**Background**

Builders of radio-controlled cars, aircraft and small robot joints need a standard-size hobby servo. It is a small actuator that turns an output shaft to a commanded angle and holds it there. This one runs straight from a two-cell lithium battery and has to survive hard loads on the linkage.

**Goals**

- Stall torque of 1.47 N m, and 0.09 s per 60 degrees unloaded, both at 8.4 V.
- A lasting load of 0.49 N m, moving up and down, in air at about 25 °C.
- Survive a jam: full torque for up to 2 s, then protect itself.
- Carry the sideways pull of the linkage on the output: 147 N at stall, acting at the top of the shaft.
- Travel of 90 degrees each way from neutral.
- Free play at the horn of no more than 1.5 degrees.
- Mass of no more than 70 g.

**Constraints**

- The body passes through a panel cut-out of 41.5 x 20.5 mm. The servo sits on the panel by four holes of 4.4 mm nominal, on 48.5 x 10 mm.
- The output axis is upright on the long centre line, 10.3 mm from the middle of the hole pattern, at the end where the lead leaves.
- Reach of no more than 30 mm below the panel's upper face and 19 mm above it. Overall length of no more than 60 mm.
- Users fit their own horns: 25-tooth vee serration, 5.9 mm across, held by an M3 screw.
- Supply of 4.8 to 8.4 V. The command is a pulse of 500 to 2,500 microseconds. The lead is about 150 mm long and ends in a three-way receiver plug of 2.54 mm pitch.
- Dry use inside a model; no protection against water is needed.
- 100,000 a year.

---

**What the output has to do**

At 0.09 s per 60 degrees the output turns at 667 degrees/s, or 111 rpm. A torque of 1.47 N m is 147 N on a 10 mm horn, pulling sideways at the very top of the shaft. The body may be 41 x 20 mm, which leaves 0.25 mm on each side in the cut-out. That width governs the motor and the last gear.

**Fitting the power into 20 mm of width**

1. **Motor and ratio.** I take a brushed motor of 17 x 20.5 mm: 29,500 rpm, and 2.5 mN m per ampere. One of 18 mm, with 2.5 ohm, would be strong enough only when cold: at 120 °C its 3.4 ohm would cut the current to about 2.4 A and the output to about 1.2 N m. A quarter more armature needs a fifth fewer turns, each some 13% longer, so at the same speed the longer motor should have 2.5 x 0.8² x 1.13 = 1.8 ohm, which its maker must confirm. At 126 °C that becomes 2.5 ohm, which with bridge and lead still passes 3.2 A. When the motor is cold, the controller caps the current at the same 3.2 A, for the lower bearing. So 8.0 mN m is left. Speed allows at most 29,500 / 111 = 265:1. Torque needs at least 1.47 / (0.008 x 0.81) = 227:1, or 247:1 if stiff grease lowers the efficiency to 0.745. I choose 258:1.

2. **Four spur stages.** The last wheel must turn inside 18 mm. At module 0.4 that allows 13:42, with a wheel 17.4 mm across. Two more stages would then need 8.9:1 each, or 107 teeth on a 12-tooth pinion. At module 0.3 that wheel is 32 mm across. Three more stages, 9:45, 12:48 and 12:48, all fit.

3. **A folded train.** With every axis in one row, the centres add up to 11 + 9 + 9 + 8.1 = 37.1 mm. Half the output wheel and half the motor bring it to 54 mm, which is too long. So gears 1 and 3 share a centre pin, and gear 2 runs on an end pin. That puts the end pin 0.9 mm from the motor's axis, right over its pinion. A small tower bridges the pinion and carries the pin, and gear 2 is a hollow hat that turns over the tower. Where gears on different axes pass over one another, they lie 0.5 mm apart in height, so 0.3 mm remains when both have floated.

**Keeping the horn steady**

4. **Two ball bearings on the output.** They sit 14.5 mm apart, on either side of the wheel. The mesh pushes with 1,470 / 8.4 / cos 20° = 186 N.
   - Upper, worst direction: 147 x 23.1 / 14.54 + 186 x 7.6 / 14.54 = 331 N. A 6 x 13 x 3.5 bearing has a static rating of 440 N. A 6 x 10 x 3, at 218 N, would fail here.
   - Lower, worst direction: 147 x 8.55 / 14.54 + 186 x 6.9 / 14.54 = 175 N. Here the 6 x 10 x 3 does.

   Letting the potentiometer's shaft guide the foot would save a bearing, but would put that 175 N on the sensor.

5. **Backlash where it counts.** Each tooth of the last stage is thinned by only 0.016 mm. The pair gives 0.032 / 8.4 rad = 0.22 degrees at the horn. Earlier stages are thinned by 0.02 mm, because the ratio shrinks their share.

**Teeth, pins and their limits**

6. **Steel pinions, bronze wheels.** The three pinions after the motor's are 42CrMo4, since their teeth work three to four times as often as the wheels'. The wheels are phosphor bronze. At rated stall the last mesh carries 1,470 / 8.4 = 175 N, and the root stress is 175 / (4 x 0.4 x 0.33) = about 330 MPa by Lewis. I put that at some 80% of the bronze's yield. At the motor's full 1.67 N m it is about 376 MPa, or 91%, so the supplier must confirm that yield.

7. **Hardened 2 mm pins.** At rated stall, gear 3 bends the centre pin to about 93 N x 6.8 mm / 0.785 mm³ = 800 MPa, so it is a needle roller of 60 HRC. Its upper end pushes with about 150 N. A 4 mm brass bush spreads that in the plastic.

**A case split by what enters from where**

8. **Three mouldings in PA6-GF30.** Gears enter from above; motor, potentiometer and board from below. The middle case therefore has a deck, with a top case and a cover. Splitting the case along its centre plane would cut every bearing seat in two. Aluminium would double the 14 g or so of case, and 66 g would become 80 g. At 100,000 a year, straight-pull moulds suit all three.

**Knowing the angle, and stopping**

9. **Potentiometer under the output.** Its 220 degrees cover the 192 between the stops. A nylon key in the shaft's foot grips its flats without play.

10. **Hard stops at 96 degrees.** A 2 mm spring pin under the output wheel sweeps the side away from the train and meets a lug on the deck at each end. The motor's full 1.67 N m presses with 1,670 / 6.1 = 274 N.

**Current, heat and the lead**

11. **Current limit.** Lifting 0.49 N m takes 0.49 / (258 x 0.81 x 0.0025) = 0.94 A, and holding it 0.6 A; up and down without pause, that is √((0.94² + 0.6²) / 2) = 0.79 A rms. With stiff grease, lifting takes 0.49 / (258 x 0.745 x 0.0025) = 1.02 A, and the whole 0.84 A rms. The 18 mm motor in class B could be allowed only 0.75 A, which is 5% too little, or 12% with stiff grease: its winding would rise by 0.75² x 3.4 ohm x 50 K/W = 96 K, to about 120 °C against 130 °C. The longer motor therefore has a class H winding (180 °C), with brushes and magnets to match. At 0.9 A it rises by 0.9² x 2.5 ohm x 50 K/W = 101 K, to about 126 °C. The controller allows 3.2 A for 2 s, then holds the current to 0.9 A rms, which still lets each lift take its 0.94 to 1.02 A.

12. **Board and wires.** The board lies beside the motor, soldered onto the potentiometer's pins. It carries a 4 V logic supply, the controller and an H-bridge. Two short wires go to the motor. The 22 AWG lead is glued into a soft strain relief, and its plug takes 5 A for seconds against 3.2 A at stall. No wire crosses a moving joint.

**Making**

- Case parts, potentiometer key and strain relief: injection moulded.
- First and third wheels: blanked from strip, reamed, hobbed.
- Second wheel and pinions: turned, reamed, hobbed.
- Output gear: turned in one chucking, so that both journals share an axis; then milled, splined and hobbed.
- Bought: motor and its pinion, bearings, pins, bushes, potentiometer, screws, lead and plug.

**Assembly**

1. Press the pinions into their wheels and onto the motor, the stop pin and key into the output gear, and the lower bush and bearing into the deck.
2. Put the motor in from below and screw it from above.
3. Set both pins, then gear 1, gear 2, the output gear at neutral, and gear 3.
4. Grease the train. Lower the top case, with its bushes and bearing, over four pegs.
5. Fit the potentiometer from below, at neutral, and screw it down.
6. Bring in the board with its lead, and solder pins and motor tags from the open base.
7. Fit the cover and four 2 x 35 screws, which reach 6.7 mm into the top case.

For service, the same four screws free the gears. Removing the motor means unsoldering its tags.

**Check against the brief**

- Stall torque: met with a cold winding, by calculation: 0.008 x 258 x 0.81 = 1.67 N m against 1.47. With stiff grease it isn't shown: 1.54 N m leaves under 5% on an estimated efficiency. To be tested with the winding at 126 °C: 8.4 V / (2.5 + 0.125 ohm of bridge and lead) is still 3.2 A, so the torque is the same less what warm magnets lose. They may take 12% of the 1.67 N m, but only 4% of the 1.54; beyond that, the motor needs magnets that lose less.
- Speed: to be tested. The motor's unloaded speed gives 0.088 s per 60 degrees, which leaves under 3% for drag in the train. If drag takes more, the ratio must come down, though not below 247:1.
- Side load: met, 331 N of 440 and 175 N of 218.
- Lasting load: not shown, since it warms the magnets; to be tested. Moving without pause it needs 0.79 A rms, or 0.84 A with stiff grease, and the limit is 0.9 A. That leaves 12%, or 7%, for what warm magnets lose. If they lose more, the limit must rise, at the cost of the heat kept in hand for a jam.
- 2 s jam: to be tested, from cold and from 126 °C. After a long spell at 0.9 A class H leaves about 54 K, and 2 s at 3.2 A bring 3.2² x 2.5 x 2 = 51 J, which warms the whole 6 g rotor by 51 / (6 x 0.46) = 18 K. But copper warms faster than the rotor as a whole, so only the test can settle it; if it fails, the winding needs more copper. The 18 mm motor in class B would fail: it would have only about 10 K in hand, and 2 s at 2.4 A bring 2.4² x 3.4 x 2 = 39 J, or 17 K in the whole of its 5 g rotor. Release waits for the maker's word on the winding, and for the tests of hot jam, hot torque and lasting load.
- Travel: met, with stops 6 degrees beyond.
- Free play: to be tested; I estimate 0.93 degrees when new.
- Mass: not shown. It is about 66 g of 70, but the board's components and the grease aren't in the model yet; the sum must be redone with them and the lead.
- Cut-out and holes: met, body 41 x 20 mm in 41.5 x 20.5, holes of 4.4 mm on 48.5 x 10. The servo goes in tilted, lead end first.
- Room: met, 29.7 mm of 30 below, 16.9 mm of 19 above, 54.6 mm of 60 long.
- Output position, horn, lead and plug: met, 10.3 mm off the middle, 25 teeth at 5.9 mm with M3, about 150 mm, three ways at 2.54 mm.
- Supply and pulse: to be tested; at 4.8 V the logic has 0.8 V in hand.
- Dry use: met. The case joints butt and the upper bearing is open.

Weak spots:

- Repeated stalls will bed in the bronze output wheel and add play. This stays open: if a stall test takes the play past 1.5 degrees, the wheel needs a harder bronze.
- At the motor's full 1.67 N m the lower bearing carries 199 N of 218 with the horn loaded. Against a hard stop, stop and mesh together bring about 250 N, which is too much. Before release, either the controller must cap the current lower beyond 90 degrees, or the bearing must be larger.
- In a wide moulding the bearings are only snug, and the gear's hub traps them.
- There is no brake, so the output lets go when power ceases.

design.py (build123d, millimetres) builds the pieces and their assembly, and ends with product, the parts list, where each made piece names the folder of its shop programs. Its other words: bodies: what moves as one, the first standing still; joins: how the copies of a body hold; joints: a tree, each at 0 in the pose drawn; flexible: thin and springy; couples: gears, screws, belts and cables; cables: drawn only; order: each copy with the way it comes from, and how far; show: about six seconds of the product at work; part_of: the larger machine; yearly: how many are made in a year; spec: the ratings, loads, sizes and flows of such a product; drives: what moves each axis; tools: tool points with their payload; tolerances: datums, sizes and fits that matter, by piece. Part 1 of 2:

FILE: design.py
"""Standard-size high-voltage hobby servo: 1.47 N m and 0.09 s per 60 degrees on 8.4 V."""
import math

from build123d import *


UP = (Align.CENTER, Align.CENTER, Align.MIN)
DOWN = (Align.CENTER, Align.CENTER, Align.MAX)

# Gear train: (module, teeth, profile shift), 258 : 1 in all
MOTOR_PINION, FIRST_WHEEL = (0.3, 9, 0.3), (0.3, 45, -0.3)  # the wheel is small enough to drop past the tower
FIRST_PINION, SECOND_WHEEL = (0.3, 12, 0.35), (0.3, 48, -0.35)
SECOND_PINION, THIRD_WHEEL = FIRST_PINION, SECOND_WHEEL
THIRD_PINION, OUTPUT_WHEEL = (0.4, 13, 0.3), (0.4, 42, -0.3)
PRESSURE_ANGLE = 20
BACKLASH = {0.3: 0.02, 0.4: 0.016}  # taken off each tooth, by module: room for the moulded centres, and least where the horn feels it


def centres(pinion, wheel):
    return pinion[0] * (pinion[1] + wheel[1]) / 2


def tip_d(gear):
    module, count, shift = gear
    return module * (count + 2 + 2 * shift)


# Axes, all upright in the centre plane
OUTPUT_X = 10.3
CENTRE_X = OUTPUT_X - centres(THIRD_PINION, OUTPUT_WHEEL)
END_X = CENTRE_X - centres(FIRST_PINION, SECOND_WHEEL)
MOTOR_X = CENTRE_X - centres(MOTOR_PINION, FIRST_WHEEL)
TRAVEL = 90  # commanded, each way
STOP_ANGLE = 96  # hard stops

# Case, outside; the three mouldings share one origin, in the middle of the base
CASE_L, CASE_W, CASE_R = 41, 20, 1
LOWER_SEAM, UPPER_SEAM, SHOULDER, PLATFORM_TOP, FRAME_TOP, BOSS_TOP = 3.4, 29.7, 38.5, 40.6, 40.9, 42.5
SEAM_GROOVE = 0.15  # shadow line at the upper seam; the lower one lies where the wall turns in
SKIN_DRAFT, DRAFT, COVER_SLOPE = 1, 0.5, 7
EDGE_R, FINE_R = 0.3, 0.15
TAB_SPAN, TAB_ROOT_W, TAB_END_W, TAB_T, TAB_R = 54.6, 19.9, 19.4, 2.6, 1.2
MOUNT_X, MOUNT_Y, MOUNT_D, MOUNT_SLOT = 48.5, 10, 4.4, 2.6  # standard servo bay, 48.5 x 10
TAB_RIB_SPAN, TAB_RIB_W, TAB_RIB_H = 48.8, 1.9, 1.1
PLATFORM_W, PLATFORM_R, PLATFORM_BLEND, NOSE_X, NOSE_R = 17.8, 9.8, 6, -10.2, 7
FRAME_X, FRAME_L, FRAME_R = -7.9, 13, 0.5
LABEL_L, LABEL_W, LABEL_R, LABEL_T, LABEL_PLAY = 10.6, 16, 0.5, 0.2, 0.2
BUMP_D, BOSS_D = 2.8, 13.2
RELIEF_H, RELIEF_R = 1.4, 2.3  # corners of the cover, sunk for the screw heads
SEAL_D, SEAL_T, SEAL_Z = 8, 0.08, 4.4

# Case, inside
WALL, THIN_WALL, LEAST_WALL, FLOOR_T, RIB_T, INSIDE_R, FLOOR_R = 1, 0.9, 0.8, 1, 1.1, 0.6, 0.25
LIP_H, LIP_PLAY, END_LIP_L, SIDE_LIP_X, SIDE_LIP_L = 0.9, 0.1, 8, 6.4, 11.2  # the cover's lips lie inside the wall
PEG_L, PEG_W, PEG_H, PEG_PLAY = 2.4, 2, 3.6, 0.02  # four pegs in the corners of the top case, which meet it before the pins do
SCREW_X, SCREW_Y, POST_R, LOWER_POST_R = 18.1, 7.6, 1.9, 2.2
SCREW_D, SCREW_L, SCREW_THREAD_L, SCREW_PITCH, SCREW_HEAD_D, SCREW_HEAD_H = 2, 35, 10, 0.6, 3.4, 1.1
PILOT_D, CLEAR_D, TIP_ROOM = 1.7, 2.2, 0.8
DECK_T, CHAMBER_WALL = 1.4, 1.2
LEAD_IN, LEAD_RISE, PILOT_PLAY = 0.3, 0.17, 0.05  # lead-ins are at 45 degrees, or at 30 where the wall is thin

# Pins, bushes and bearings
PIN_D, CENTRE_PIN_L, END_PIN_L = 2, 15.8, 9.8
STOP_PIN_D, STOP_PIN_L, STOP_PIN_R, STOP_PIN_PROUD = 2, 6, 6.1, 2.4
STOP_PIN_WALL, STOP_PIN_TAPER, STOP_PIN_SLOT = 0.4, 0.45, 0.24  # ISO 8752, as fitted in its drilled hole
BUSH_D, BUSH_L, BUSH_BORE, BUSH_PROUD = 4, 2, 2.01, 0.3
# At 1.47 N m on a 10 mm horn, with the mesh force in line, the upper bearing carries 331 N of its static 440, the lower 175 N of 218
UPPER_BEARING, LOWER_BEARING = (6, 13, 3.5), (6, 10, 3)  # bore, outside, width: 686 and MR106ZZ
UPPER_SEAT, LOWER_SEAT, BUSH_SEAT = [size - 0.04 for size in (UPPER_BEARING[1], LOWER_BEARING[1], BUSH_D)]  # pressed in
SEAT_POSITION, PIN_SEAT_BAND, BEARING_SEAT_BAND = 0.12, [-0.03, 0.04], [-0.06, 0.06]  # as moulded, so that the gears keep their centres
JOURNAL_D = UPPER_BEARING[0] - 0.01  # the inner rings push on by hand, so the gears lift out
SHIELD_SINK, BEARING_EDGE, BEARING_RELIEF_D = 0.15, 0.15, 9
END_PLAY, GEAR_GAP = 0.1, 0.3  # at each end of each stack of gears, and round the teeth
FACE_GAP = GEAR_GAP + 2 * END_PLAY  # between gears on different axes, so that the gap is left when both have floated

# Gears along their axes, from the upper bearing down; gear 3 stands on gear 1
PINION_BORE, SPIGOT_BORE, PRESS = 2.03, 2.15, 0.06  # the press closes a spigot by up to 0.04, so the pin runs only under the teeth
FIRST_FACE, SECOND_FACE, THIRD_FACE, OUTPUT_FACE = 1.21, 1.5, 2.28, 4
FIRST_PINION_FACE, SECOND_PINION_FACE, THIRD_PINION_FACE = SECOND_FACE + 2 * FACE_GAP, 4.2, OUTPUT_FACE + FACE_GAP
HAT_D, HAT_BORE, HAT_ROOF = 10.6, 8.5, 1.5
SMALL_SEAT, LARGE_SEAT = 3.5, 5  # reamed bores of the wheels
MOTOR_PINION_FACE, MOTOR_PINION_BORE = 2.4, 1.48
UPPER_BEARING_Z = PLATFORM_TOP - LEAST_WALL - UPPER_BEARING[2]
TOP_BUSH_Z = UPPER_BEARING_Z - BUSH_PROUD
TRAIN_TOP = TOP_BUSH_Z - END_PLAY
OUTPUT_Z = THIRD_Z = TRAIN_TOP - THIRD_FACE - THIRD_PINION_FACE
SECOND_Z = THIRD_Z - FACE_GAP - SECOND_FACE
FIRST_Z = THIRD_Z - FIRST_PINION_FACE - FIRST_FACE
HAT_H = TRAIN_TOP - THIRD_FACE - FACE_GAP - SECOND_Z
END_BUSH_Z = SECOND_Z + HAT_H + SECOND_PINION_FACE + END_PLAY
END_PIN_Z = END_BUSH_Z + BUSH_L - END_PLAY - END_PIN_L
DECK_BUSH_Z = FIRST_Z - END_PLAY - BUSH_L
DECK_TOP = DECK_BUSH_Z + BUSH_L - BUSH_PROUD
DECK_UNDER = DECK_TOP - DECK_T
LOWER_BEARING_Z = DECK_TOP - LOWER_BEARING[2]

# Output gear; the spline is the 25-tooth vee serration of standard horns, rolled to form, with an M3 screw
HUB_D, SHAFT_TOP, SHAFT_HOLE_D = 6.6, 46.6, 6.2
SPLINE_TEETH, SPLINE_D, SPLINE_ROOT_D, SPLINE_LAND, SPLINE_L, SPLINE_CHAMFER = 25, 5.9, 5.35, 0.08, 3.9, 0.4
HORN_THREAD, HORN_THREAD_L, HORN_DRILL, HORN_DRILL_L, HORN_SINK_D = 3, 5, 2.5, 7, 4
HUB_BOTTOM, HUB_TOP = DECK_TOP + END_PLAY, UPPER_BEARING_Z - END_PLAY
JOURNAL_TOP, JOURNAL_LEAD = UPPER_BEARING_Z + UPPER_BEARING[2], 0.5
POCKET_L, POCKET_W, KEY_H = 4.7, 3.6, 2.8  # a nylon key in the shaft's foot
KEY_PRESS, KEY_GRIP = 0.06, 0.04  # tight in its pocket, and on the potentiometer's flats
LUG_L, LUG_Y, LUG_CORE_W, LUG_CORE_Y = 4, 5.2, 1.6, 7.2  # stops on the deck

# Motor and its tower on the deck
MOTOR_D, MOTOR_L, MOTOR_CAN_T, MOTOR_CAP_H = 17, 20.5, 0.5, 1.5
MOTOR_FACE = DECK_BUSH_Z - LEAST_WALL
MOTOR_BOSS_D, MOTOR_BOSS_H, MOTOR_REAR_D, MOTOR_REAR_H = 5, 1.2, 4, 0.6
MOTOR_SHAFT_D, MOTOR_SHAFT_L, ARMATURE_D, ARMATURE_L, COMMUTATOR_D, COMMUTATOR_L = 1.5, 4.6, 11, 12.5, 3.5, 3
MOTOR_SCREW_Y, MOTOR_SCREW_D, MOTOR_SCREW_L, MOTOR_THREAD_L, MOTOR_PAD_W = 6, 2, 5, 3, 4
DOWEL_X, DOWEL_D, DOWEL_L = -6, 1.6, 1.2  # enters a third hole in the motor's face, so that it fits one way only
TAG_Y, TAG_W, TAG_T, TAG_REACH = 5.5, 1.4, 0.3, 8.3  # both tags point from the end cap toward the board
TAG_Z = MOTOR_CAP_H / 2 - MOTOR_L
MOTOR_PINION_Z = MOTOR_FACE + MOTOR_SHAFT_L - MOTOR_PINION_FACE
TOWER_D, TOWER_NOSE_D, TOWER_GAP, SHUT_OFF = 7, 3.5, 0.2, 4  # its window leans by SHUT_OFF, where the mould's halves meet
TOWER_FRONT = CENTRE_X - tip_d(FIRST_WHEEL) / 2 - TOWER_GAP
TOWER_ROOF = END_PIN_Z - WALL
TOWER_TOP = SECOND_Z + HAT_H - HAT_ROOF - END_PLAY
CRADLE_H, CRADLE_ANGLE, CRADLE_PLAY = 9, 50, 0.1

# Potentiometer; the output shaft centres it in its pocket before its screw is tightened
POT_D, POT_H, POT_PLAY, POT_KEY_W, POT_KEY_L, POT_KEY_H = 13, 5, 0.1, 3, 0.9, 1.2
POT_SHAFT_D, POT_SHAFT_IN, POT_FLATS, POT_FLATS_L = 3, 3, 2, 3
POT_PIN_Y, POT_PIN_PITCH, POT_PIN_W, POT_PIN_L = -5.6, 2.5, 0.7, 7.7
POT_SCREW_L, POT_WASHER_D, POT_WASHER_T, POT_SCREW_R, POT_SCREW_ANGLE, POT_TIP_ROOM = 5, 5.6, 0.4, 8.4, 145, 0.6
POT_PROUD = 0.15  # of its pocket, so that the screw's washer always bears on it
POT_FACE = LOWER_BEARING_Z - THIN_WALL
POT_BACK = POT_FACE - POT_H
POT_SCREW_AT = (OUTPUT_X + POT_SCREW_R * math.cos(math.radians(POT_SCREW_ANGLE)), POT_SCREW_R * math.sin(math.radians(POT_SCREW_ANGLE)))

# Control board, beside the motor and on the potentiometer's pins, parts toward the cover
BOARD_X, BOARD_L, BOARD_W, BOARD_T, BOARD_R, BOARD_TOP, BOARD_GRIP, BOARD_PLAY = 9.4, 16.8, 17, 0.8, 0.6, 10.4, 0.8, 0.15
BOARD_RIB_X = (1.9, OUTPUT_X)
BOARD_UNDER = BOARD_TOP - BOARD_T
LEAD_PAD_X, LEAD_PAD_Y, LEAD_PAD_PITCH, MOTOR_PAD_X, MOTOR_PAD_Y, BOARD_HOLE = 7.2, 0.8, 2.4, 2.35, 3.5, 1

# Lead, strain relief and plug
WIRE_D, MOTOR_WIRE_D, LEAD_Z = 1.3, 1, 5.6
PASSAGE_W, PASSAGE_H = 3 * WIRE_D + 0.1, WIRE_D + 0.1  # room to thread the lead, and for its glue
NECK_W, NECK_H = 5.6, 2 * (LEAD_Z - LOWER_SEAM)
FLANGE_W, FLANGE_H, FLANGE_T = 7.4, 5.2, 1
ANCHOR_T, ANCHOR_LAP = 2, 1.5  # the inner flange laps the wall at both sides and above
TAIL_END, TAIL_ROOT_W, TAIL_ROOT_H, TAIL_W, TAIL_H, RELIEF_EDGE = 25.2, 6.2, 3.6, 5.6, 2.7, 0.4
COIL_X, COIL_R, COIL_Z = 48, 13, 10  # the lead, some 150 mm long, lies in a loose coil
PLUG_L, PLUG_W, PLUG_H, PLUG_PITCH, PLUG_BEVEL, PLUG_X = 14, 7.9, 2.6, 2.54, 0.7, 42  # JR servo plug
CONTACT_W, CONTACT_L, CONTACT_BORE, PLUG_FRONT = 1.6, 8, 0.7, 1

BASE_INSET = (UPPER_SEAM - SEAM_GROOVE - LOWER_SEAM) * math.tan(math.radians(DRAFT))
BASE_L, BASE_W = CASE_L - 2 * BASE_INSET, CASE_W - 2 * BASE_INSET
CORNERS = [(sx * SCREW_X, sy * SCREW_Y) for sx in (-1, 1) for sy in (-1, 1)]
LEAD_PADS = [(LEAD_PAD_X, LEAD_PAD_Y + k * LEAD_PAD_PITCH) for k in (-1, 0, 1)]
MOTOR_PADS = [(MOTOR_PAD_X, k * MOTOR_PAD_Y) for k in (-1, 1)]
POT_PADS = [(OUTPUT_X + k * POT_PIN_PITCH, POT_PIN_Y) for k in (-1, 0, 1)]


def level(z):
    return Plane.XY.offset(z)


def top_edges(part):
    return part.edges().group_by(Axis.Z)[-1]


def edges_at(part, z, half_l, half_w):
    """The level edges at that height whose middles lie within those bounds."""
    return [e for e in part.edges() if all(abs((e @ u).Z - z) < 0.001 for u in (0, 0.5, 1)) and abs((e @ 0.5).X) < half_l and abs((e @ 0.5).Y) < half_w]


def extrude_drafted(height, angle=DRAFT, mode=Mode.ADD, end_r=0):
    """Extrudes the last sketch; its walls lean in by angle as they leave it, and its far end is rounded by end_r."""
    for prism in extrude(amount=height, mode=Mode.PRIVATE).solids():
        ends = prism.faces().filter_by(Axis.Z).sort_by(Axis.Z, reverse=height < 0)
        neutral = Plane(ends[0].center(), z_dir=(0, 0, height))
        prism = prism.draft(prism.faces() - ends, neutral, angle)
        if end_r:
            prism = prism.fillet(end_r, prism.edges().group_by(Axis.Z, reverse=height < 0)[-1])
        add(prism, mode=mode)


def polar(radius, angle):
    return radius * math.cos(angle), radius * math.sin(angle)


def teeth(gear):
    """Outline of an involute gear with a tooth on +x."""
    module, count, shift = gear
    alpha = math.radians(PRESSURE_ANGLE)
    base, tip = module * count / 2 * math.cos(alpha), tip_d(gear) / 2
    root = tip - 2.25 * module
    thickness = module * (math.pi / 2 + 2 * shift * math.tan(alpha)) - BACKLASH[module]

    def half_angle(radius):
        roll = math.acos(min(base / radius, 1))
        return thickness / (module * count) + math.tan(alpha) - alpha - math.tan(roll) + roll

    foot = max(base, root)
    radii = (foot, (foot + tip) / 2, tip)
    with BuildSketch() as outline:
        with BuildLine():
            for k in range(count):
                middle, pitch = 2 * math.pi * k / count, 2 * math.pi / count
                for side in (-1, 1):
                    ThreePointArc(*[polar(r, middle + side * half_angle(r)) for r in radii])
                    if foot > root:
                        Line(*[polar(r, middle + side * half_angle(foot)) for r in (root, foot)])
                ThreePointArc(*[polar(tip, middle + side * half_angle(tip)) for side in (-1, 0, 1)])
                ThreePointArc(*[polar(root, middle + a) for a in (half_angle(foot), pitch / 2, pitch - half_angle(foot))])
        make_face()
    return outline.sketch


def serration():
    """Outline of the spline, with a groove on +x; crests and roots have the same land."""
    pitch, land = 2 * math.pi / SPLINE_TEETH, SPLINE_LAND / SPLINE_D
    with BuildSketch() as outline:
        Circle(SPLINE_D / 2)
        with PolarLocations(0, SPLINE_TEETH):
            flank = [polar(SPLINE_ROOT_D / 2, land), polar(SPLINE_D / 2, pitch / 2 - land), (SPLINE_D, 0)]
            Polygon(*[(x, -y) for x, y in flank], *flank[1::-1], align=None, mode=Mode.SUBTRACT)
    return outline.sketch


def corner_blocks(radius):
    """Four blocks in the corners, each rounded to that radius about its screw."""
    with BuildSketch() as blocks:
        with GridLocations(2 * (SCREW_X + radius), 2 * (SCREW_Y + radius), 2, 2):
            RectangleRounded(4 * radius, 4 * radius, radius)
    return blocks.sketch


def room(length, width, post_r=POST_R):
    """The room inside a case part, less its four corner posts."""
    with BuildSketch() as outline:
        Rectangle(length, width)
        add(corner_blocks(post_r), mode=Mode.SUBTRACT)
        fillet([v for v in outline.vertices() if abs(v.X) > length / 2 - 0.01 or abs(v.Y) > width / 2 - 0.01], INSIDE_R)
    return outline.sketch


def platform(inset):
    """Outline of the raised platform, or of the room under it."""
    start = FRAME_X - FRAME_L / 2 + FRAME_R + inset
    with BuildSketch() as outline:
        with Locations((start, 0)):
            Rectangle(OUTPUT_X - start, PLATFORM_W - 2 * inset, align=(Align.MIN, Align.CENTER))
        with Locations((OUTPUT_X, 0)):
            Circle(PLATFORM_R - inset)
        fillet([v for v in outline.vertices() if 0 < v.X < OUTPUT_X], PLATFORM_BLEND)
        with Locations((NOSE_X, 0)):
            Circle(NOSE_R - inset)
        fillet([v for v in outline.vertices() if abs(v.X - start) < 0.01], FRAME_R - 0.1)
    return outline.sketch


def seat(diameter, depth, rise=LEAD_IN):
    """A round seat with a lead-in at its mouth; it runs up from z = 0, or down for a negative depth."""
    way = math.copysign(1, depth)
    with BuildPart() as tool:
        with BuildSketch(Plane.XZ):
            Polygon((0, 0), (diameter / 2 + rise, 0), (diameter / 2, way * LEAD_IN), (diameter / 2, depth), (0, depth), align=None)
        revolve(axis=Axis.Z)
    return tool.part


def window():
    """All that lies before the tower's front, above the deck."""
    foot = TOWER_FRONT + (TOWER_ROOF - DECK_TOP) * math.tan(math.radians(SHUT_OFF))
    head = TOWER_FRONT - (TOWER_TOP - TOWER_ROOF) * math.tan(math.radians(SKIN_DRAFT))
    with BuildPart() as tool:
        with BuildSketch(Plane.XZ):
            Polygon((foot, DECK_TOP), (CENTRE_X, DECK_TOP), (CENTRE_X, TOWER_TOP), (head, TOWER_TOP), (TOWER_FRONT, TOWER_ROOF), align=None)
        extrude(amount=TOWER_D / 2 + GEAR_GAP, both=True)
    return tool.part


def make_top_case():
    ceiling = PLATFORM_TOP - WALL
    with BuildPart() as case:
        # mounting tabs
        with BuildSketch(level(UPPER_SEAM)) as tabs:
            half = [(-TAB_SPAN / 2, -TAB_END_W / 2), (-SCREW_X, -TAB_ROOT_W / 2), (SCREW_X, -TAB_ROOT_W / 2), (TAB_SPAN / 2, -TAB_END_W / 2)]
            Polygon(*half, *[(-x, -y) for x, y in half], align=None)
            fillet([v for v in tabs.vertices() if abs(v.X) > CASE_L / 2], TAB_R)
        extrude_drafted(TAB_T, SKIN_DRAFT)
        fillet(top_edges(case), EDGE_R)
        with BuildSketch(level(UPPER_SEAM + TAB_T)):
            with GridLocations(MOUNT_X, MOUNT_Y, 2, 2):
                Circle(MOUNT_D / 2)
            with GridLocations(TAB_SPAN, MOUNT_Y, 2, 2):
                Rectangle(TAB_SPAN - MOUNT_X, MOUNT_SLOT)
        extrude_drafted(-TAB_T, mode=Mode.SUBTRACT)
        with BuildSketch(level(UPPER_SEAM + TAB_T)):
            SlotOverall(TAB_RIB_SPAN, TAB_RIB_W)
        extrude_drafted(TAB_RIB_H, SKIN_DRAFT)
        fillet(top_edges(case), FINE_R)
        # gear housing, platform, label frame and shaft boss
        with BuildSketch(level(UPPER_SEAM)):
            RectangleRounded(CASE_L, CASE_W, CASE_R)
        extrude_drafted(SHOULDER - UPPER_SEAM, SKIN_DRAFT)
        fillet(top_edges(case), EDGE_R)
        with BuildSketch(level(SHOULDER - EDGE_R)):
            add(platform(0))
        extrude_drafted(PLATFORM_TOP - SHOULDER + EDGE_R, SKIN_DRAFT)
        fillet(top_edges(case), FINE_R)
        with BuildSketch(level(SHOULDER)):
            with Locations((FRAME_X, 0)):
                RectangleRounded(FRAME_L, PLATFORM_W + FINE_R, FRAME_R)
            with Locations((CENTRE_X, 0)):
                Circle(BUMP_D / 2)
        extrude_drafted(FRAME_TOP - SHOULDER, SKIN_DRAFT)
        fillet(top_edges(case), FINE_R)
        with BuildSketch(level(FRAME_TOP)):
            with Locations((FRAME_X, 0)):
                RectangleRounded(LABEL_L + LABEL_PLAY, LABEL_W + LABEL_PLAY, LABEL_R)
        extrude(amount=PLATFORM_TOP - FRAME_TOP, mode=Mode.SUBTRACT)
        with BuildSketch(level(PLATFORM_TOP)):
            with Locations((OUTPUT_X, 0)):
                Circle(BOSS_D / 2)
        extrude_drafted(BOSS_TOP - PLATFORM_TOP, SKIN_DRAFT)
        fillet([e for e in case.edges().filter_by(GeomType.CIRCLE) if abs(e.radius - BOSS_D / 2) < FINE_R and e.is_closed], FINE_R)
        # blends at the foot of the platform, the housing and the ribs
        fillet(edges_at(case, SHOULDER, SCREW_X, CASE_W / 2 - CASE_R / 2), EDGE_R)
        fillet(edges_at(case, UPPER_SEAM + TAB_T, CASE_L / 2, CASE_W / 2) + edges_at(case, UPPER_SEAM + TAB_T, TAB_RIB_SPAN / 2 + EDGE_R, TAB_RIB_W), EDGE_R)
        # gear chamber, less the bearing housing, the bush bosses and the ribs that tie them to the walls
        with BuildPart(mode=Mode.SUBTRACT):
            with BuildSketch(level(UPPER_SEAM)):
                add(room(CASE_L - 2 * WALL, CASE_W - 2 * WALL))
            extrude_drafted(SHOULDER - WALL - UPPER_SEAM, end_r=FLOOR_R)
            with BuildSketch(level(SHOULDER - WALL - FLOOR_R)):
                add(platform(WALL))
            extrude_drafted(PLATFORM_TOP - SHOULDER + FLOOR_R, end_r=FLOOR_R)
            with BuildSketch(level(ceiling)):
                with Locations((OUTPUT_X, 0)):
                    Circle(UPPER_BEARING[1] / 2 + RIB_T)
                    Rectangle(CASE_W, THIN_WALL, align=(Align.MIN, Align.CENTER))
                with Locations((CENTRE_X, 0)):
                    Circle(BUSH_D / 2 + WALL)
                    Rectangle(OUTPUT_X - CENTRE_X, BUSH_D, align=(Align.MIN, Align.CENTER))
                with Locations((OUTPUT_X, 0), (CENTRE_X, 0)):
                    Rectangle(THIN_WALL, CASE_W)
            extrude_drafted(UPPER_BEARING_Z - ceiling, mode=Mode.SUBTRACT)
            with BuildSketch(level(ceiling)):
                with Locations((END_X, 0)):
                    Circle(BUSH_D / 2 + WALL)
                    Rectangle(CENTRE_X - END_X, THIN_WALL, align=(Align.MIN, Align.CENTER))
            extrude_drafted(END_BUSH_Z + BUSH_PROUD - ceiling, SKIN_DRAFT, mode=Mode.SUBTRACT)
        # bearing seat, hollow of the shaft boss and bush seats
        with Locations((OUTPUT_X, 0, UPPER_BEARING_Z)):
            add(seat(UPPER_SEAT, UPPER_BEARING[2]), mode=Mode.SUBTRACT)
        with BuildSketch(level(JOURNAL_TOP)):
            with Locations((OUTPUT_X, 0)):
                Circle(BOSS_D / 2 - WALL)
        extrude_drafted(BOSS_TOP - WALL - JOURNAL_TOP, SKIN_DRAFT, mode=Mode.SUBTRACT, end_r=FLOOR_R)
        with Locations((OUTPUT_X, 0, BOSS_TOP - WALL)):
            add(seat(SHAFT_HOLE_D, WALL), mode=Mode.SUBTRACT)
        with Locations((CENTRE_X, 0, TOP_BUSH_Z + BUSH_PROUD), (END_X, 0, END_BUSH_Z + BUSH_PROUD)):
            add(seat(BUSH_SEAT, BUSH_L - BUSH_PROUD), mode=Mode.SUBTRACT)
        with Locations((CENTRE_X, 0, ceiling)):
            Cylinder(PIN_D / 2 + GEAR_GAP, ceiling - TOP_BUSH_Z - BUSH_L, align=DOWN, mode=Mode.SUBTRACT)
        # pilot holes for the case screws
        with Locations(*[(x, y, UPPER_SEAM) for x, y in CORNERS]):
            Cylinder(PILOT_D / 2, RELIEF_H + SCREW_L + TIP_ROOM - UPPER_SEAM, align=UP, mode=Mode.SUBTRACT)
            Cone(CLEAR_D / 2, PILOT_D / 2, SCREW_PITCH, align=UP, mode=Mode.SUBTRACT)
    return case.part


def make_middle_case():
    rim = UPPER_SEAM - SEAM_GROOVE
    in_wall = CASE_W / 2 - WALL * 0.75
    lug_x = OUTPUT_X + STOP_PIN_R * math.cos(math.radians(STOP_ANGLE)) - (STOP_PIN_D + LUG_L) / 2
    with BuildPart() as case:
        with BuildSketch(level(rim)):
            RectangleRounded(CASE_L, CASE_W, CASE_R)
        extrude_drafted(LOWER_SEAM - rim)
        with BuildSketch(level(rim)):
            RectangleRounded(CASE_L - 2 * SEAM_GROOVE, CASE_W - 2 * SEAM_GROOVE, CASE_R - SEAM_GROOVE)
        extrude(amount=SEAM_GROOVE)
        # gear chamber and motor chamber
        with BuildSketch(level(UPPER_SEAM)):
            add(room(CASE_L - 2 * CHAMBER_WALL, CASE_W - 2 * CHAMBER_WALL, LOWER_POST_R))
        extrude_drafted(DECK_TOP - UPPER_SEAM, SKIN_DRAFT, mode=Mode.SUBTRACT, end_r=FLOOR_R)
        with BuildSketch(level(LOWER_SEAM)):
            add(room(BASE_L - 2 * THIN_WALL, BASE_W - 2 * THIN_WALL, LOWER_POST_R))
        extrude_drafted(DECK_UNDER - LOWER_SEAM, mode=Mode.SUBTRACT, end_r=FLOOR_R)
        # pegs that locate the top case
        with BuildSketch(level(DECK_TOP)):
            with GridLocations(2 * (SCREW_X - POST_R - PEG_PLAY) - PEG_L, CASE_W - 2 * (WALL + PEG_PLAY) - PEG_W, 2, 2):
                RectangleRounded(PEG_L, PEG_W, INSIDE_R)
        extrude_drafted(UPPER_SEAM + PEG_H - DECK_TOP)
        chamfer(top_edges(case), LEAD_IN)
        # two cored lugs that the stop pin meets, and room for the output wheel above them
        with BuildSketch(level(DECK_TOP)):
            with Locations((lug_x, 0)):
                Rectangle(LUG_L, 2 * in_wall)
                Rectangle(LUG_L, 2 * LUG_Y, mode=Mode.SUBTRACT)
                with GridLocations(0, CASE_W, 1, 2):
                    SlotCenterToCenter(CASE_W - 2 * LUG_CORE_Y, LUG_CORE_W, rotation=90, mode=Mode.SUBTRACT)
        extrude_drafted(OUTPUT_Z - FACE_GAP - DECK_TOP)
        with BuildSketch(level(OUTPUT_Z - FACE_GAP)):
            with Locations((OUTPUT_X, 0)):
                Circle(tip_d(OUTPUT_WHEEL) / 2 + GEAR_GAP)
        extrude_drafted(SHOULDER - OUTPUT_Z, -DRAFT, mode=Mode.SUBTRACT)
        # under the deck: motor seat with its dowel, and bush boss
        with BuildSketch(level(DECK_UNDER)):
            with Locations((MOTOR_X, 0)):
                Circle(TOWER_D / 2)
                SlotCenterToCenter(2 * MOTOR_SCREW_Y, MOTOR_PAD_W, rotation=90)
            with Locations((MOTOR_X + DOWEL_X / 2, 0)):
                SlotCenterToCenter(-DOWEL_X, 2 * DOWEL_D)
            with Locations((CENTRE_X, 0)):
                Circle(BUSH_D / 2 + WALL)
                Rectangle(OUTPUT_X - CENTRE_X, BUSH_D, align=(Align.MIN, Align.CENTER))
        extrude_drafted(MOTOR_FACE - DECK_UNDER, SKIN_DRAFT)
        with Locations((MOTOR_X + DOWEL_X, 0, MOTOR_FACE)):
            Cylinder(DOWEL_D / 2, DOWEL_L - LEAD_IN, align=DOWN)
        with Locations((MOTOR_X + DOWEL_X, 0, MOTOR_FACE - DOWEL_L)):
            Cone(DOWEL_D / 2 - LEAD_IN, DOWEL_D / 2, LEAD_IN, align=UP)
        # motor cradle
        cradle_r = MOTOR_D / 2 + CRADLE_PLAY + RIB_T / 2
        knee = polar(cradle_r, math.radians(CRADLE_ANGLE))
        with BuildSketch(level(DECK_UNDER)):
            with Locations((MOTOR_X, 0)):
                Circle(cradle_r + RIB_T / 2)
                with Locations((knee[0], 0)):
                    Rectangle(MOTOR_D, 2 * in_wall, align=(Align.MIN, Align.CENTER), mode=Mode.INTERSECT)
                    Rectangle(RIB_T, 2 * in_wall, align=(Align.MIN, Align.CENTER))
                Circle(cradle_r - RIB_T / 2, mode=Mode.SUBTRACT)
        extrude_drafted(-CRADLE_H)
        # housing of the lower bearing, and under it the potentiometer's pocket with its key slot and screw boss
        with BuildSketch(level(DECK_UNDER)):
            with Locations((OUTPUT_X, 0)):
                Circle(POT_D / 2 + POT_PLAY + RIB_T)
                Rectangle(RIB_T + 2 * PILOT_PLAY, 2 * in_wall)
            with Locations(POT_SCREW_AT):
                Circle(SCREW_D)
        extrude_drafted(POT_BACK + POT_PROUD - DECK_UNDER)
        with BuildSketch(level(POT_FACE)):
            with Locations((OUTPUT_X, 0)):
                Circle(POT_D / 2 + POT_PLAY)
                Rectangle(POT_D / 2 + 2 * WALL, POT_KEY_W + POT_PLAY, align=(Align.MIN, Align.CENTER))
        extrude_drafted(-POT_H, -DRAFT, mode=Mode.SUBTRACT)
        with Locations((OUTPUT_X, 0, POT_BACK + POT_PROUD)):
            add(seat(POT_D + 2 * POT_PLAY, WALL), mode=Mode.SUBTRACT)
        with Locations((*POT_SCREW_AT, POT_BACK + POT_PROUD)):
            add(seat(PILOT_D, POT_SCREW_L - POT_PROUD + POT_TIP_ROOM, LEAD_RISE), mode=Mode.SUBTRACT)
        with Locations((OUTPUT_X, 0, DECK_TOP)):
            add(seat(LOWER_SEAT, -LOWER_BEARING[2]), mode=Mode.SUBTRACT)
            Cylinder(BEARING_RELIEF_D / 2, DECK_TOP - POT_FACE, align=DOWN, mode=Mode.SUBTRACT)
        # ribs on which the board seats
        rib_start = BOARD_W / 2 - BOARD_GRIP
        for x, z in zip(BOARD_RIB_X, (DECK_UNDER, POT_BACK + POT_PROUD)):
            with BuildSketch(level(z)):
                with Locations((x, 0)), GridLocations(0, rib_start + in_wall, 1, 2):
                    Rectangle(WALL, in_wall - rib_start)
            extrude_drafted(BOARD_TOP - z)
        # tower over the motor pinion, open toward gear 1; its top carries the end pin
        with BuildPart():
            with BuildSketch(level(DECK_TOP)):
                with Locations((MOTOR_X, 0)):
                    Circle(TOWER_D / 2)
            extrude_drafted(TOWER_TOP - BUSH_PROUD - DECK_TOP)
            add(window(), mode=Mode.SUBTRACT)
        with Locations((END_X, 0, TOWER_TOP)):
            Cylinder(TOWER_NOSE_D / 2, BUSH_PROUD, align=DOWN)
            add(seat(PIN_D, END_PIN_Z - TOWER_TOP, LEAD_RISE), mode=Mode.SUBTRACT)
        with BuildSketch(level(MOTOR_FACE)):
            with Locations((MOTOR_X, 0)):
                Circle((MOTOR_BOSS_D + PILOT_PLAY) / 2)
        extrude_drafted(TOWER_ROOF - MOTOR_FACE, mode=Mode.SUBTRACT)
        with Locations((MOTOR_X, 0, MOTOR_FACE)):
            Cone(MOTOR_BOSS_D / 2 + LEAD_IN, MOTOR_BOSS_D / 2, LEAD_IN, align=UP, mode=Mode.SUBTRACT)
            with GridLocations(0, 2 * MOTOR_SCREW_Y, 1, 2):
                Cylinder(CLEAR_D / 2, DECK_TOP - MOTOR_FACE, align=UP, mode=Mode.SUBTRACT)
        with Locations((CENTRE_X, 0, DECK_TOP)):
            add(seat(BUSH_SEAT, DECK_BUSH_Z - DECK_TOP), mode=Mode.SUBTRACT)
        # ways for the case screws, and the notch for the strain relief
        with Locations(*[(x, y, LOWER_SEAM) for x, y in CORNERS]):
            Cone(CLEAR_D / 2 + BASE_INSET, CLEAR_D / 2, UPPER_SEAM - LOWER_SEAM, align=UP, mode=Mode.SUBTRACT)
        with BuildSketch(level(LOWER_SEAM)):
            with Locations((BASE_L / 2, 0)):
                Rectangle(4 * WALL, NECK_W + PILOT_PLAY)
        extrude_drafted(NECK_H, mode=Mode.SUBTRACT)
    return case.part


def make_bottom_cover():
    inner_l, inner_w = BASE_L - 2 * THIN_WALL, BASE_W - 2 * THIN_WALL
    with BuildPart() as cover:
        with BuildSketch(level(LOWER_SEAM)):
            RectangleRounded(BASE_L, BASE_W, CASE_R)
        extrude_drafted(-LOWER_SEAM, COVER_SLOPE)
        fillet(cover.edges().group_by(Axis.Z)[0], EDGE_R)
        # corner reliefs and screw holes
        with BuildSketch():
            add(corner_blocks(RELIEF_R))
        extrude_drafted(RELIEF_H, COVER_SLOPE, mode=Mode.SUBTRACT)
        with Locations(*CORNERS):
            Cylinder(CLEAR_D / 2, LOWER_SEAM, align=UP, mode=Mode.SUBTRACT)
        # room for the motor's end
        with BuildSketch(level(LOWER_SEAM)):
            add(room(inner_l, inner_w, RELIEF_R + LEAST_WALL))
        extrude_drafted(FLOOR_T - LOWER_SEAM, COVER_SLOPE, mode=Mode.SUBTRACT, end_r=FLOOR_R)
        # lips that locate the cover; those at the sides rise to keep the board on its ribs
        with BuildSketch(level(FLOOR_T)):
            with Locations(((RIB_T + LIP_PLAY - inner_l) / 2, 0)):
                Rectangle(RIB_T, END_LIP_L)
        extrude_drafted(LOWER_SEAM + LIP_H - FLOOR_T)
        chamfer(top_edges(cover), LEAD_IN)
        with BuildSketch(level(FLOOR_T)):
            with Locations((SIDE_LIP_X, 0)), GridLocations(0, inner_w - RIB_T - LIP_PLAY, 1, 2):
                Rectangle(SIDE_LIP_L, RIB_T)
        extrude_drafted(BOARD_UNDER - BOARD_PLAY - FLOOR_T)
        chamfer(top_edges(cover), LEAD_IN)
        # up to the rim, each lip is one with the wall
        with BuildSketch(level(FLOOR_T)):
            with Locations((-inner_l / 2, 0)):
                Rectangle(THIN_WALL, END_LIP_L)
            with Locations((SIDE_LIP_X, 0)), GridLocations(0, inner_w, 1, 2):
                Rectangle(SIDE_LIP_L, THIN_WALL)
        extrude_drafted(LOWER_SEAM - FLOOR_T)
    return cover.part


def make_output_gear():
    """Its origin is on the wheel's underside."""
    foot, hub_bottom, hub_top, journal_top, top = [z - OUTPUT_Z for z in (LOWER_BEARING_Z, HUB_BOTTOM, HUB_TOP, JOURNAL_TOP, SHAFT_TOP)]
    journal, hub, spline = JOURNAL_D / 2, HUB_D / 2, SPLINE_D / 2
    with BuildPart() as gear:
        # spline
        extrude(level(top) * serration(), amount=-SPLINE_L)
        with Locations((0, 0, top)):
            Cone(spline - SPLINE_CHAMFER + SPLINE_L, spline - SPLINE_CHAMFER, SPLINE_L, align=DOWN, mode=Mode.INTERSECT)
        # shaft with its two journals, and the wheel
        with BuildSketch(Plane.XZ):
            Polygon((0, foot), (journal - LEAD_RISE, foot), (journal, foot + LEAD_IN), (journal, hub_bottom), (hub, hub_bottom), (hub, hub_top), (journal, hub_top),
                    (journal, journal_top), (spline, journal_top + JOURNAL_LEAD), (spline, top - SPLINE_L), (0, top - SPLINE_L), align=None)
        revolve(axis=Axis.Z)
        extrude(teeth(OUTPUT_WHEEL), amount=OUTPUT_FACE)
        # hole for the horn screw
        with Locations((0, 0, top)):
            Cylinder(HORN_THREAD / 2, HORN_THREAD_L, align=DOWN, mode=Mode.SUBTRACT)
            Cylinder(HORN_DRILL / 2, HORN_DRILL_L, align=DOWN, mode=Mode.SUBTRACT)
            Cone(0, HORN_SINK_D / 2, HORN_SINK_D / 2, align=DOWN, mode=Mode.SUBTRACT)
        with Locations((0, 0, top - HORN_DRILL_L)):
            Cone(0, HORN_DRILL / 2, 0.3 * HORN_DRILL, align=DOWN, mode=Mode.SUBTRACT)
        # pocket for the key and hole for the stop pin
        with BuildSketch(level(foot)):
            SlotOverall(POCKET_L, POCKET_W)
        extrude(amount=KEY_H, mode=Mode.SUBTRACT)
        with Locations((STOP_PIN_R, 0)):
            Cylinder(STOP_PIN_D / 2, OUTPUT_FACE, align=UP, mode=Mode.SUBTRACT)
            Cone(STOP_PIN_D / 2 + LEAD_IN, STOP_PIN_D / 2, LEAD_RISE, align=UP, mode=Mode.SUBTRACT)
    return gear.part


def make_potentiometer_key():  # it grips the flats, and leaves the shaft free along them
    with BuildPart() as key:
        with BuildSketch():
            SlotOverall(POCKET_L + KEY_PRESS, POCKET_W + KEY_PRESS)
        extrude(amount=KEY_H)
        chamfer(top_edges(key), LEAD_IN)
        with BuildSketch():
            Circle(POT_SHAFT_D / 2 + POT_PLAY)
            Rectangle(POCKET_L, POT_FLATS - KEY_GRIP, mode=Mode.INTERSECT)
        extrude(amount=KEY_H, mode=Mode.SUBTRACT)
        chamfer([e for e in edges_at(key, 0, POCKET_L, POT_FLATS * 0.6) if e.geom_type == GeomType.LINE], LEAD_IN)
    return key.part


def flat_wheel(gear, face, bore):
    """Its pinion enters from above."""
    with BuildPart() as wheel:
        extrude(teeth(gear), amount=face)
        with Locations((0, 0, face)):
            add(seat(bore, -face), mode=Mode.SUBTRACT)
    return wheel.part


def spigot_pinion(gear, face, bore, spigot_l):
    """A pinion whose teeth run on as stubs over a spigot, and bite into the wheel's bore; the spigot's end is at z = 0."""
    spigot, tip, top = (bore + PRESS) / 2, tip_d(gear) / 2, spigot_l + face
    with BuildPart() as pinion:
        extrude(teeth(gear), amount=top)
        with BuildSketch(Plane.XZ):
            Polygon((0, 0), (spigot - LEAD_RISE, 0), (spigot, LEAD_IN), (spigot, spigot_l), (tip - LEAD_IN + face, spigot_l), (tip - LEAD_IN, top), (0, top), align=None)
        revolve(axis=Axis.Z, mode=Mode.INTERSECT)
        add(seat(SPIGOT_BORE, spigot_l, LEAD_RISE), mode=Mode.SUBTRACT)
        with Locations((0, 0, top)):
            add(seat(PINION_BORE, -face, LEAD_RISE), mode=Mode.SUBTRACT)
    return pinion.part


def make_first_wheel():
    return flat_wheel(FIRST_WHEEL, FIRST_FACE, SMALL_SEAT)


def make_second_wheel():  # a hat over the tower
    with BuildPart() as wheel:
        Cylinder(HAT_D / 2, HAT_H, align=UP)
        chamfer(top_edges(wheel), EDGE_R)
        extrude(teeth(SECOND_WHEEL), amount=SECOND_FACE)
        Cylinder(HAT_BORE / 2, HAT_H - HAT_ROOF, align=UP, mode=Mode.SUBTRACT)
        with Locations((0, 0, HAT_H)):
            add(seat(SMALL_SEAT, -HAT_ROOF), mode=Mode.SUBTRACT)
    return wheel.part


def make_third_wheel():
    return flat_wheel(THIRD_WHEEL, THIRD_FACE, LARGE_SEAT)


def make_first_pinion():
    return spigot_pinion(FIRST_PINION, FIRST_PINION_FACE, SMALL_SEAT, FIRST_FACE)


def make_second_pinion():
    return spigot_pinion(SECOND_PINION, SECOND_PINION_FACE, SMALL_SEAT, HAT_ROOF)


def make_third_pinion():
    return spigot_pinion(THIRD_PINION, THIRD_PINION_FACE, LARGE_SEAT, THIRD_FACE)


def make_strain_relief():
    """Its origin is where the lead crosses the outside of the end wall."""
    neck_l = WALL
    with BuildPart() as relief:
        with BuildSketch(Plane.YZ.offset(FLANGE_T)):
            RectangleRounded(TAIL_ROOT_W, TAIL_ROOT_H, RELIEF_EDGE)
        with BuildSketch(Plane.YZ.offset(TAIL_END - BASE_L / 2)):
            RectangleRounded(TAIL_W, TAIL_H, RELIEF_EDGE)
        loft()
        with BuildSketch(Plane.YZ):
            RectangleRounded(FLANGE_W, FLANGE_H, RELIEF_EDGE)
        extrude(amount=FLANGE_T)
        # neck, inner flange, and the passage with a funnel for threading the lead
        with BuildSketch(Plane.YZ):
            Rectangle(NECK_W, NECK_H)
        extrude(amount=-neck_l)
        with BuildSketch(Plane.YZ.offset(-neck_l)):
            with Locations((0, ANCHOR_LAP / 2)):
                RectangleRounded(NECK_W + 2 * ANCHOR_LAP, NECK_H + ANCHOR_LAP, RELIEF_EDGE)
        extrude(amount=-ANCHOR_T)
        with BuildSketch(Plane.YZ):
            SlotOverall(PASSAGE_W, PASSAGE_H)
        extrude(amount=TAIL_END, both=True, mode=Mode.SUBTRACT)
        chamfer(relief.faces().sort_by(Axis.X)[0].inner_wires()[0].edges(), RELIEF_EDGE)
    return relief.part


def make_label():
    with BuildPart() as label:
        with BuildSketch():
            RectangleRounded(LABEL_L, LABEL_W, LABEL_R)
        extrude(amount=LABEL_T)
    return label.part


def make_control_board():  # it is fitted face down, so its y is reversed
    with BuildPart() as board:
        with BuildSketch() as outline:
            with Locations((BOARD_X, 0)):
                Rectangle(BOARD_L, BOARD_W)
            add(corner_blocks(LOWER_POST_R + GEAR_GAP), mode=Mode.SUBTRACT)
            fillet([v for v in outline.vertices() if abs(v.Y) > BOARD_W / 2 - 0.01 or v.X > BOARD_X + BOARD_L / 2 - 0.01], BOARD_R)
            with Locations(*[(x, -y) for x, y in (*LEAD_PADS, *MOTOR_PADS, *POT_PADS)]):
                Circle(BOARD_HOLE / 2, mode=Mode.SUBTRACT)
        extrude(amount=BOARD_T)
    return board.part


# Bought pieces


def make_seal_sticker():
    """It lies over the lower seam; its origin is on that seam."""
    lean = [(SEAL_D * math.tan(math.radians(COVER_SLOPE)), -SEAL_D), (0, 0), (-SEAL_D * math.tan(math.radians(DRAFT)), SEAL_D)]
    with BuildPart() as sticker:
        with BuildSketch(Plane.XZ):
            Polygon(*lean, *[(x - SEAL_T, z) for x, z in reversed(lean)], align=None)
        extrude(amount=SEAL_D, both=True)
        with Locations((0, 0, SEAL_Z - LOWER_SEAM)):
            Cylinder(SEAL_D / 2, SEAL_D, rotation=(0, 90, 0), mode=Mode.INTERSECT)
    return sticker.part


def make_motor():  # its face is at z = 0
    with BuildPart() as motor:
        Cylinder(MOTOR_D / 2, MOTOR_L, align=DOWN)
        fillet(top_edges(motor), MOTOR_CAN_T)
        with Locations((0, 0, -MOTOR_L)):
            Cylinder(MOTOR_REAR_D / 2, MOTOR_REAR_H, align=DOWN)
        with Locations((0, 0, TAG_Z)), GridLocations(0, 2 * TAG_Y, 1, 2):
            Box(TAG_REACH, TAG_W, TAG_T, align=(Align.MIN, Align.CENTER, Align.CENTER))
        Cylinder(MOTOR_BOSS_D / 2, MOTOR_BOSS_H, align=UP)
        chamfer(top_edges(motor), LEAD_IN)
        with Locations((0, 0, -MOTOR_THREAD_L - MOTOR_CAN_T)):
            Cylinder(ARMATURE_D / 2 + GEAR_GAP, MOTOR_L - MOTOR_THREAD_L - MOTOR_CAN_T - MOTOR_CAN_T, align=DOWN, mode=Mode.SUBTRACT)
        with Locations((0, 0, -MOTOR_L)):
            Cylinder(MOTOR_SHAFT_D / 2 + 0.02, MOTOR_L + MOTOR_BOSS_H, align=UP, mode=Mode.SUBTRACT)
        with GridLocations(0, 2 * MOTOR_SCREW_Y, 1, 2):
            Cylinder(MOTOR_SCREW_D / 2, MOTOR_THREAD_L, align=DOWN, mode=Mode.SUBTRACT)
        with Locations((DOWEL_X, 0)):
            Cylinder(DOWEL_D / 2 + PILOT_PLAY, DOWEL_L + GEAR_GAP, align=DOWN, mode=Mode.SUBTRACT)
    return motor.part


def make_motor_rotor():
    with BuildPart() as rotor:
        with Locations((0, 0, MOTOR_SHAFT_L)):
            Cylinder(MOTOR_SHAFT_D / 2, MOTOR_SHAFT_L + MOTOR_L - END_PLAY, align=DOWN)
        chamfer(top_edges(rotor), LEAD_IN, LEAD_RISE)
        with Locations((0, 0, -MOTOR_THREAD_L - MOTOR_CAN_T - GEAR_GAP)):
            Cylinder(ARMATURE_D / 2, ARMATURE_L, align=DOWN)
            Cylinder(COMMUTATOR_D / 2, ARMATURE_L + COMMUTATOR_L, align=DOWN)
    return rotor.part


def make_motor_pinion():
    end = tip_d(MOTOR_PINION) / 2 - LEAD_IN
    with BuildPart() as pinion:
        extrude(teeth(MOTOR_PINION), amount=MOTOR_PINION_FACE)
        Cone(end + MOTOR_PINION_FACE, end, MOTOR_PINION_FACE, align=UP, mode=Mode.INTERSECT)
        add(seat(MOTOR_PINION_BORE, MOTOR_PINION_FACE, LEAD_RISE), mode=Mode.SUBTRACT)
    return pinion.part


def make_potentiometer():  # its face is at z = 0
    with BuildPart() as pot:
        Cylinder(POT_D / 2, POT_H, align=DOWN)
        chamfer(top_edges(pot), EDGE_R)
        Box(POT_D / 2 + POT_KEY_L, POT_KEY_W, POT_KEY_H, align=(Align.MIN, Align.CENTER, Align.MAX))
        with Locations((0, POT_PIN_Y, -POT_H)), GridLocations(POT_PIN_PITCH, 0, 3, 1):
            Box(POT_PIN_W, TAG_T, POT_PIN_L, align=DOWN)
        chamfer(pot.edges().filter_by(Axis.Y).group_by(Axis.Z)[0], FLOOR_R)
        Cylinder(POT_SHAFT_D / 2 + 0.02, POT_SHAFT_IN + END_PLAY, align=DOWN, mode=Mode.SUBTRACT)
    return pot.part


def make_potentiometer_shaft():
    flats_z = LOWER_BEARING_Z + KEY_H - FACE_GAP - POT_FLATS_L - POT_FACE
    with BuildPart() as shaft:
        with Locations((0, 0, -POT_SHAFT_IN)):
            Cylinder(POT_SHAFT_D / 2, POT_SHAFT_IN + flats_z, align=UP)
        with BuildSketch(level(flats_z)):
            Circle(POT_SHAFT_D / 2)
            Rectangle(POT_SHAFT_D + 1, POT_FLATS, mode=Mode.INTERSECT)
        extrude(amount=POT_FLATS_L)
        chamfer(top_edges(shaft), LEAD_IN)
    return shaft.part


def ring_t(bore, outside):
    return (outside - bore) / 8


def inner_ring(bore, outside, width):
    with BuildPart() as ring:
        Cylinder(bore / 2 + ring_t(bore, outside), width, align=UP)
        Cylinder(bore / 2, width, align=UP, mode=Mode.SUBTRACT)
        chamfer(ring.edges().filter_by(GeomType.CIRCLE).group_by(SortBy.RADIUS)[0], BEARING_EDGE)
    return ring.part


def outer_ring(bore, outside, width):
    """Drawn as one with its balls, cage and any shields"""
    with BuildPart() as ring:
        Cylinder(outside / 2, width, align=UP)
        chamfer(ring.edges().filter_by(GeomType.CIRCLE), BEARING_EDGE)
        with Locations((0, 0, 0), (0, 0, width)):
            Cylinder(outside / 2 - ring_t(bore, outside), 2 * SHIELD_SINK, mode=Mode.SUBTRACT)
        Cylinder(bore / 2 + ring_t(bore, outside) + 0.02, width, align=UP, mode=Mode.SUBTRACT)
    return ring.part


def make_upper_bearing_inner_ring():
    return inner_ring(*UPPER_BEARING)


def make_upper_bearing_outer_ring():
    return outer_ring(*UPPER_BEARING)


def make_lower_bearing_inner_ring():
    return inner_ring(*LOWER_BEARING)


def make_lower_bearing_outer_ring():
    return outer_ring(*LOWER_BEARING)


def make_pin_bush():
    with BuildPart() as bush:
        Cylinder(BUSH_D / 2, BUSH_L, align=UP)
        chamfer(bush.edges().filter_by(GeomType.CIRCLE), FINE_R)
        add(seat(BUSH_BORE, BUSH_L, LEAD_RISE), mode=Mode.SUBTRACT)
        with Locations((0, 0, BUSH_L)):
            add(seat(BUSH_BORE, -BUSH_L, LEAD_RISE), mode=Mode.SUBTRACT)
    return bush.part


def needle(length):
    with BuildPart() as pin:
        Cylinder(PIN_D / 2, length, align=UP)
        chamfer(pin.edges().filter_by(GeomType.CIRCLE), LEAD_IN)
    return pin.part


def make_centre_pin():
    return needle(CENTRE_PIN_L)


def make_end_pin():
    return needle(END_PIN_L)


def make_stop_pin():  # its slot lies in the line of the load
    with BuildPart() as pin:
        Cylinder(STOP_PIN_D / 2, STOP_PIN_L, align=UP)
        chamfer(pin.edges().filter_by(GeomType.CIRCLE), STOP_PIN_TAPER, STOP_PIN_WALL / 2)
        Cylinder(STOP_PIN_D / 2 - STOP_PIN_WALL, STOP_PIN_L, align=UP, mode=Mode.SUBTRACT)
        Box(STOP_PIN_SLOT, STOP_PIN_D, STOP_PIN_L, align=(Align.CENTER, Align.MAX, Align.MIN), mode=Mode.SUBTRACT)
    return pin.part

def pan_screw(length, head_d=SCREW_HEAD_D, head_h=SCREW_HEAD_H, washer_d=0):
    """A cross-recessed screw of 2 mm; the head bears on z = 0."""
    with BuildPart() as screw:
        Cylinder(head_d / 2, head_h, align=UP)
        fillet(top_edges(screw), 0.6 * head_h)
        if washer_d:
            Cylinder(washer_d / 2, POT_WASHER_T, align=UP)
        Cylinder(SCREW_D / 2, length, align=DOWN)
        chamfer(screw.edges().group_by(Axis.Z)[0], LEAD_IN)
        with BuildSketch(level(head_h)):
            Rectangle(SCREW_D, SCREW_D / 4)
            Rectangle(SCREW_D / 4, SCREW_D)
        extrude(amount=-head_h * 0.7, taper=5, mode=Mode.SUBTRACT)
    return screw.part


def make_case_screw():
    return pan_screw(SCREW_L)


def make_motor_screw():  # ISO 7045 M2
    return pan_screw(MOTOR_SCREW_L, head_d=4, head_h=1.6)


def make_potentiometer_screw():
    return pan_screw(POT_SCREW_L, washer_d=POT_WASHER_D)


def make_plug_housing():  # the wires enter at x = 0; two bevels key it
    with BuildPart() as housing:
        Box(PLUG_L, PLUG_W, PLUG_H, align=(Align.MAX, Align.CENTER, Align.CENTER))
        chamfer(housing.edges().filter_by(Axis.X).group_by(Axis.Z)[0], PLUG_BEVEL)
        with GridLocations(0, PLUG_PITCH, 1, 3):
            Box(PLUG_L - PLUG_FRONT, CONTACT_W, CONTACT_W, align=(Align.MAX, Align.CENTER, Align.CENTER), mode=Mode.SUBTRACT)
            Box(PLUG_L, PLUG_FRONT, PLUG_FRONT, align=(Align.MAX, Align.CENTER, Align.CENTER), mode=Mode.SUBTRACT)
            with Locations((-PLUG_L / 2, 0, 0)):
                Box(PLUG_PITCH, CONTACT_W, PLUG_H, align=(Align.MAX, Align.CENTER, Align.MIN), mode=Mode.SUBTRACT)
    return housing.part


def make_plug_contact():
    with BuildPart() as contact:
        with BuildSketch(Plane.YZ):
            Rectangle(CONTACT_W, CONTACT_W)
            Rectangle(CONTACT_BORE, CONTACT_BORE, mode=Mode.SUBTRACT)
        extrude(amount=CONTACT_L)
    return contact.part


def half_pitch(gear):
    return 180 / gear[1]


FLIP = (180, 0, 0)
PLUG_AT = (PLUG_X, -2 * COIL_R, PLUG_H / 2)

if __name__ == "__main__":
    bush, case_screw, motor_screw, contact = make_pin_bush(), make_case_screw(), make_motor_screw(), make_plug_contact()
    assembly = Compound(children=[
        Location((0, 0, 0)) * make_middle_case(),  # Middle case-1
        Location((0, 0, 0)) * make_top_case(),  # Top case-1
        Location((0, 0, 0)) * make_bottom_cover(),  # Bottom cover-1
        *[Location((x, y, RELIEF_H), FLIP) * case_screw for x, y in CORNERS],  # Case screw
        Location((CENTRE_X, 0, DECK_BUSH_Z)) * bush,  # Pin bush-1
        Location((CENTRE_X, 0, TOP_BUSH_Z)) * bush,  # Pin bush-2
        Location((END_X, 0, END_BUSH_Z)) * bush,  # Pin bush-3
        Location((CENTRE_X, 0, DECK_BUSH_Z)) * make_centre_pin(),  # Centre pin-1
        Location((END_X, 0, END_PIN_Z)) * make_end_pin(),  # End pin-1
        Location((MOTOR_X, 0, MOTOR_FACE)) * make_motor(),  # Motor-1
        Location((MOTOR_X, 0, MOTOR_FACE)) * make_motor_rotor(),  # Motor rotor-1
        Location((MOTOR_X, 0, MOTOR_PINION_Z)) * make_motor_pinion(),  # Motor pinion-1
        *[Location((MOTOR_X, side * MOTOR_SCREW_Y, DECK_TOP)) * motor_screw for side in (-1, 1)],  # Motor screw
        Location((CENTRE_X, 0, FIRST_Z)) * make_first_wheel(),  # First wheel-1
        Location((CENTRE_X, 0, FIRST_Z)) * make_first_pinion(),  # First pinion-1
        Location((END_X, 0, SECOND_Z), (0, 0, half_pitch(SECOND_WHEEL))) * make_second_wheel(),  # Second wheel-1
        Location((END_X, 0, SECOND_Z + HAT_H - HAT_ROOF)) * make_second_pinion(),  # Second pinion-1
        Location((CENTRE_X, 0, TRAIN_TOP), (180, 0, half_pitch(THIRD_WHEEL))) * make_third_wheel(),  # Third wheel-1
        Location((CENTRE_X, 0, TRAIN_TOP), (180, 0, half_pitch(THIRD_PINION))) * make_third_pinion(),  # Third pinion-1
        Location((OUTPUT_X, 0, OUTPUT_Z)) * make_output_gear(),  # Output gear-1
        Location((OUTPUT_X + STOP_PIN_R, 0, OUTPUT_Z - STOP_PIN_PROUD)) * make_stop_pin(),  # Stop pin-1
        Location((OUTPUT_X, 0, LOWER_BEARING_Z)) * make_potentiometer_key(),  # Potentiometer key-1
        Location((OUTPUT_X, 0, UPPER_BEARING_Z)) * make_upper_bearing_inner_ring(),  # Upper bearing inner ring-1
        Location((OUTPUT_X, 0, UPPER_BEARING_Z)) * make_upper_bearing_outer_ring(),  # Upper bearing outer ring-1
        Location((OUTPUT_X, 0, LOWER_BEARING_Z)) * make_lower_bearing_inner_ring(),  # Lower bearing inner ring-1
        Location((OUTPUT_X, 0, LOWER_BEARING_Z)) * make_lower_bearing_outer_ring(),  # Lower bearing outer ring-1
        Location((OUTPUT_X, 0, POT_FACE)) * make_potentiometer(),  # Potentiometer-1
        Location((OUTPUT_X, 0, POT_FACE)) * make_potentiometer_shaft(),  # Potentiometer shaft-1
        Location((*POT_SCREW_AT, POT_BACK), FLIP) * make_potentiometer_screw(),  # Potentiometer screw-1
        Location((0, 0, BOARD_TOP), FLIP) * make_control_board(),  # Control board-1
        Location((BASE_L / 2 + PILOT_PLAY, 0, LEAD_Z)) * make_strain_relief(),  # Strain relief-1
        Location((FRAME_X, 0, PLATFORM_TOP)) * make_label(),  # Label-1
        Location((-BASE_L / 2, 0, LOWER_SEAM)) * make_seal_sticker(),  # Seal sticker-1
        Location(PLUG_AT) * make_plug_housing(),  # Plug housing-1
        *[Location(PLUG_AT) * Location((PLUG_FRONT - PLUG_L, k * PLUG_PITCH, 0)) * contact for k in (-1, 0, 1)],  # Plug contact
    ])
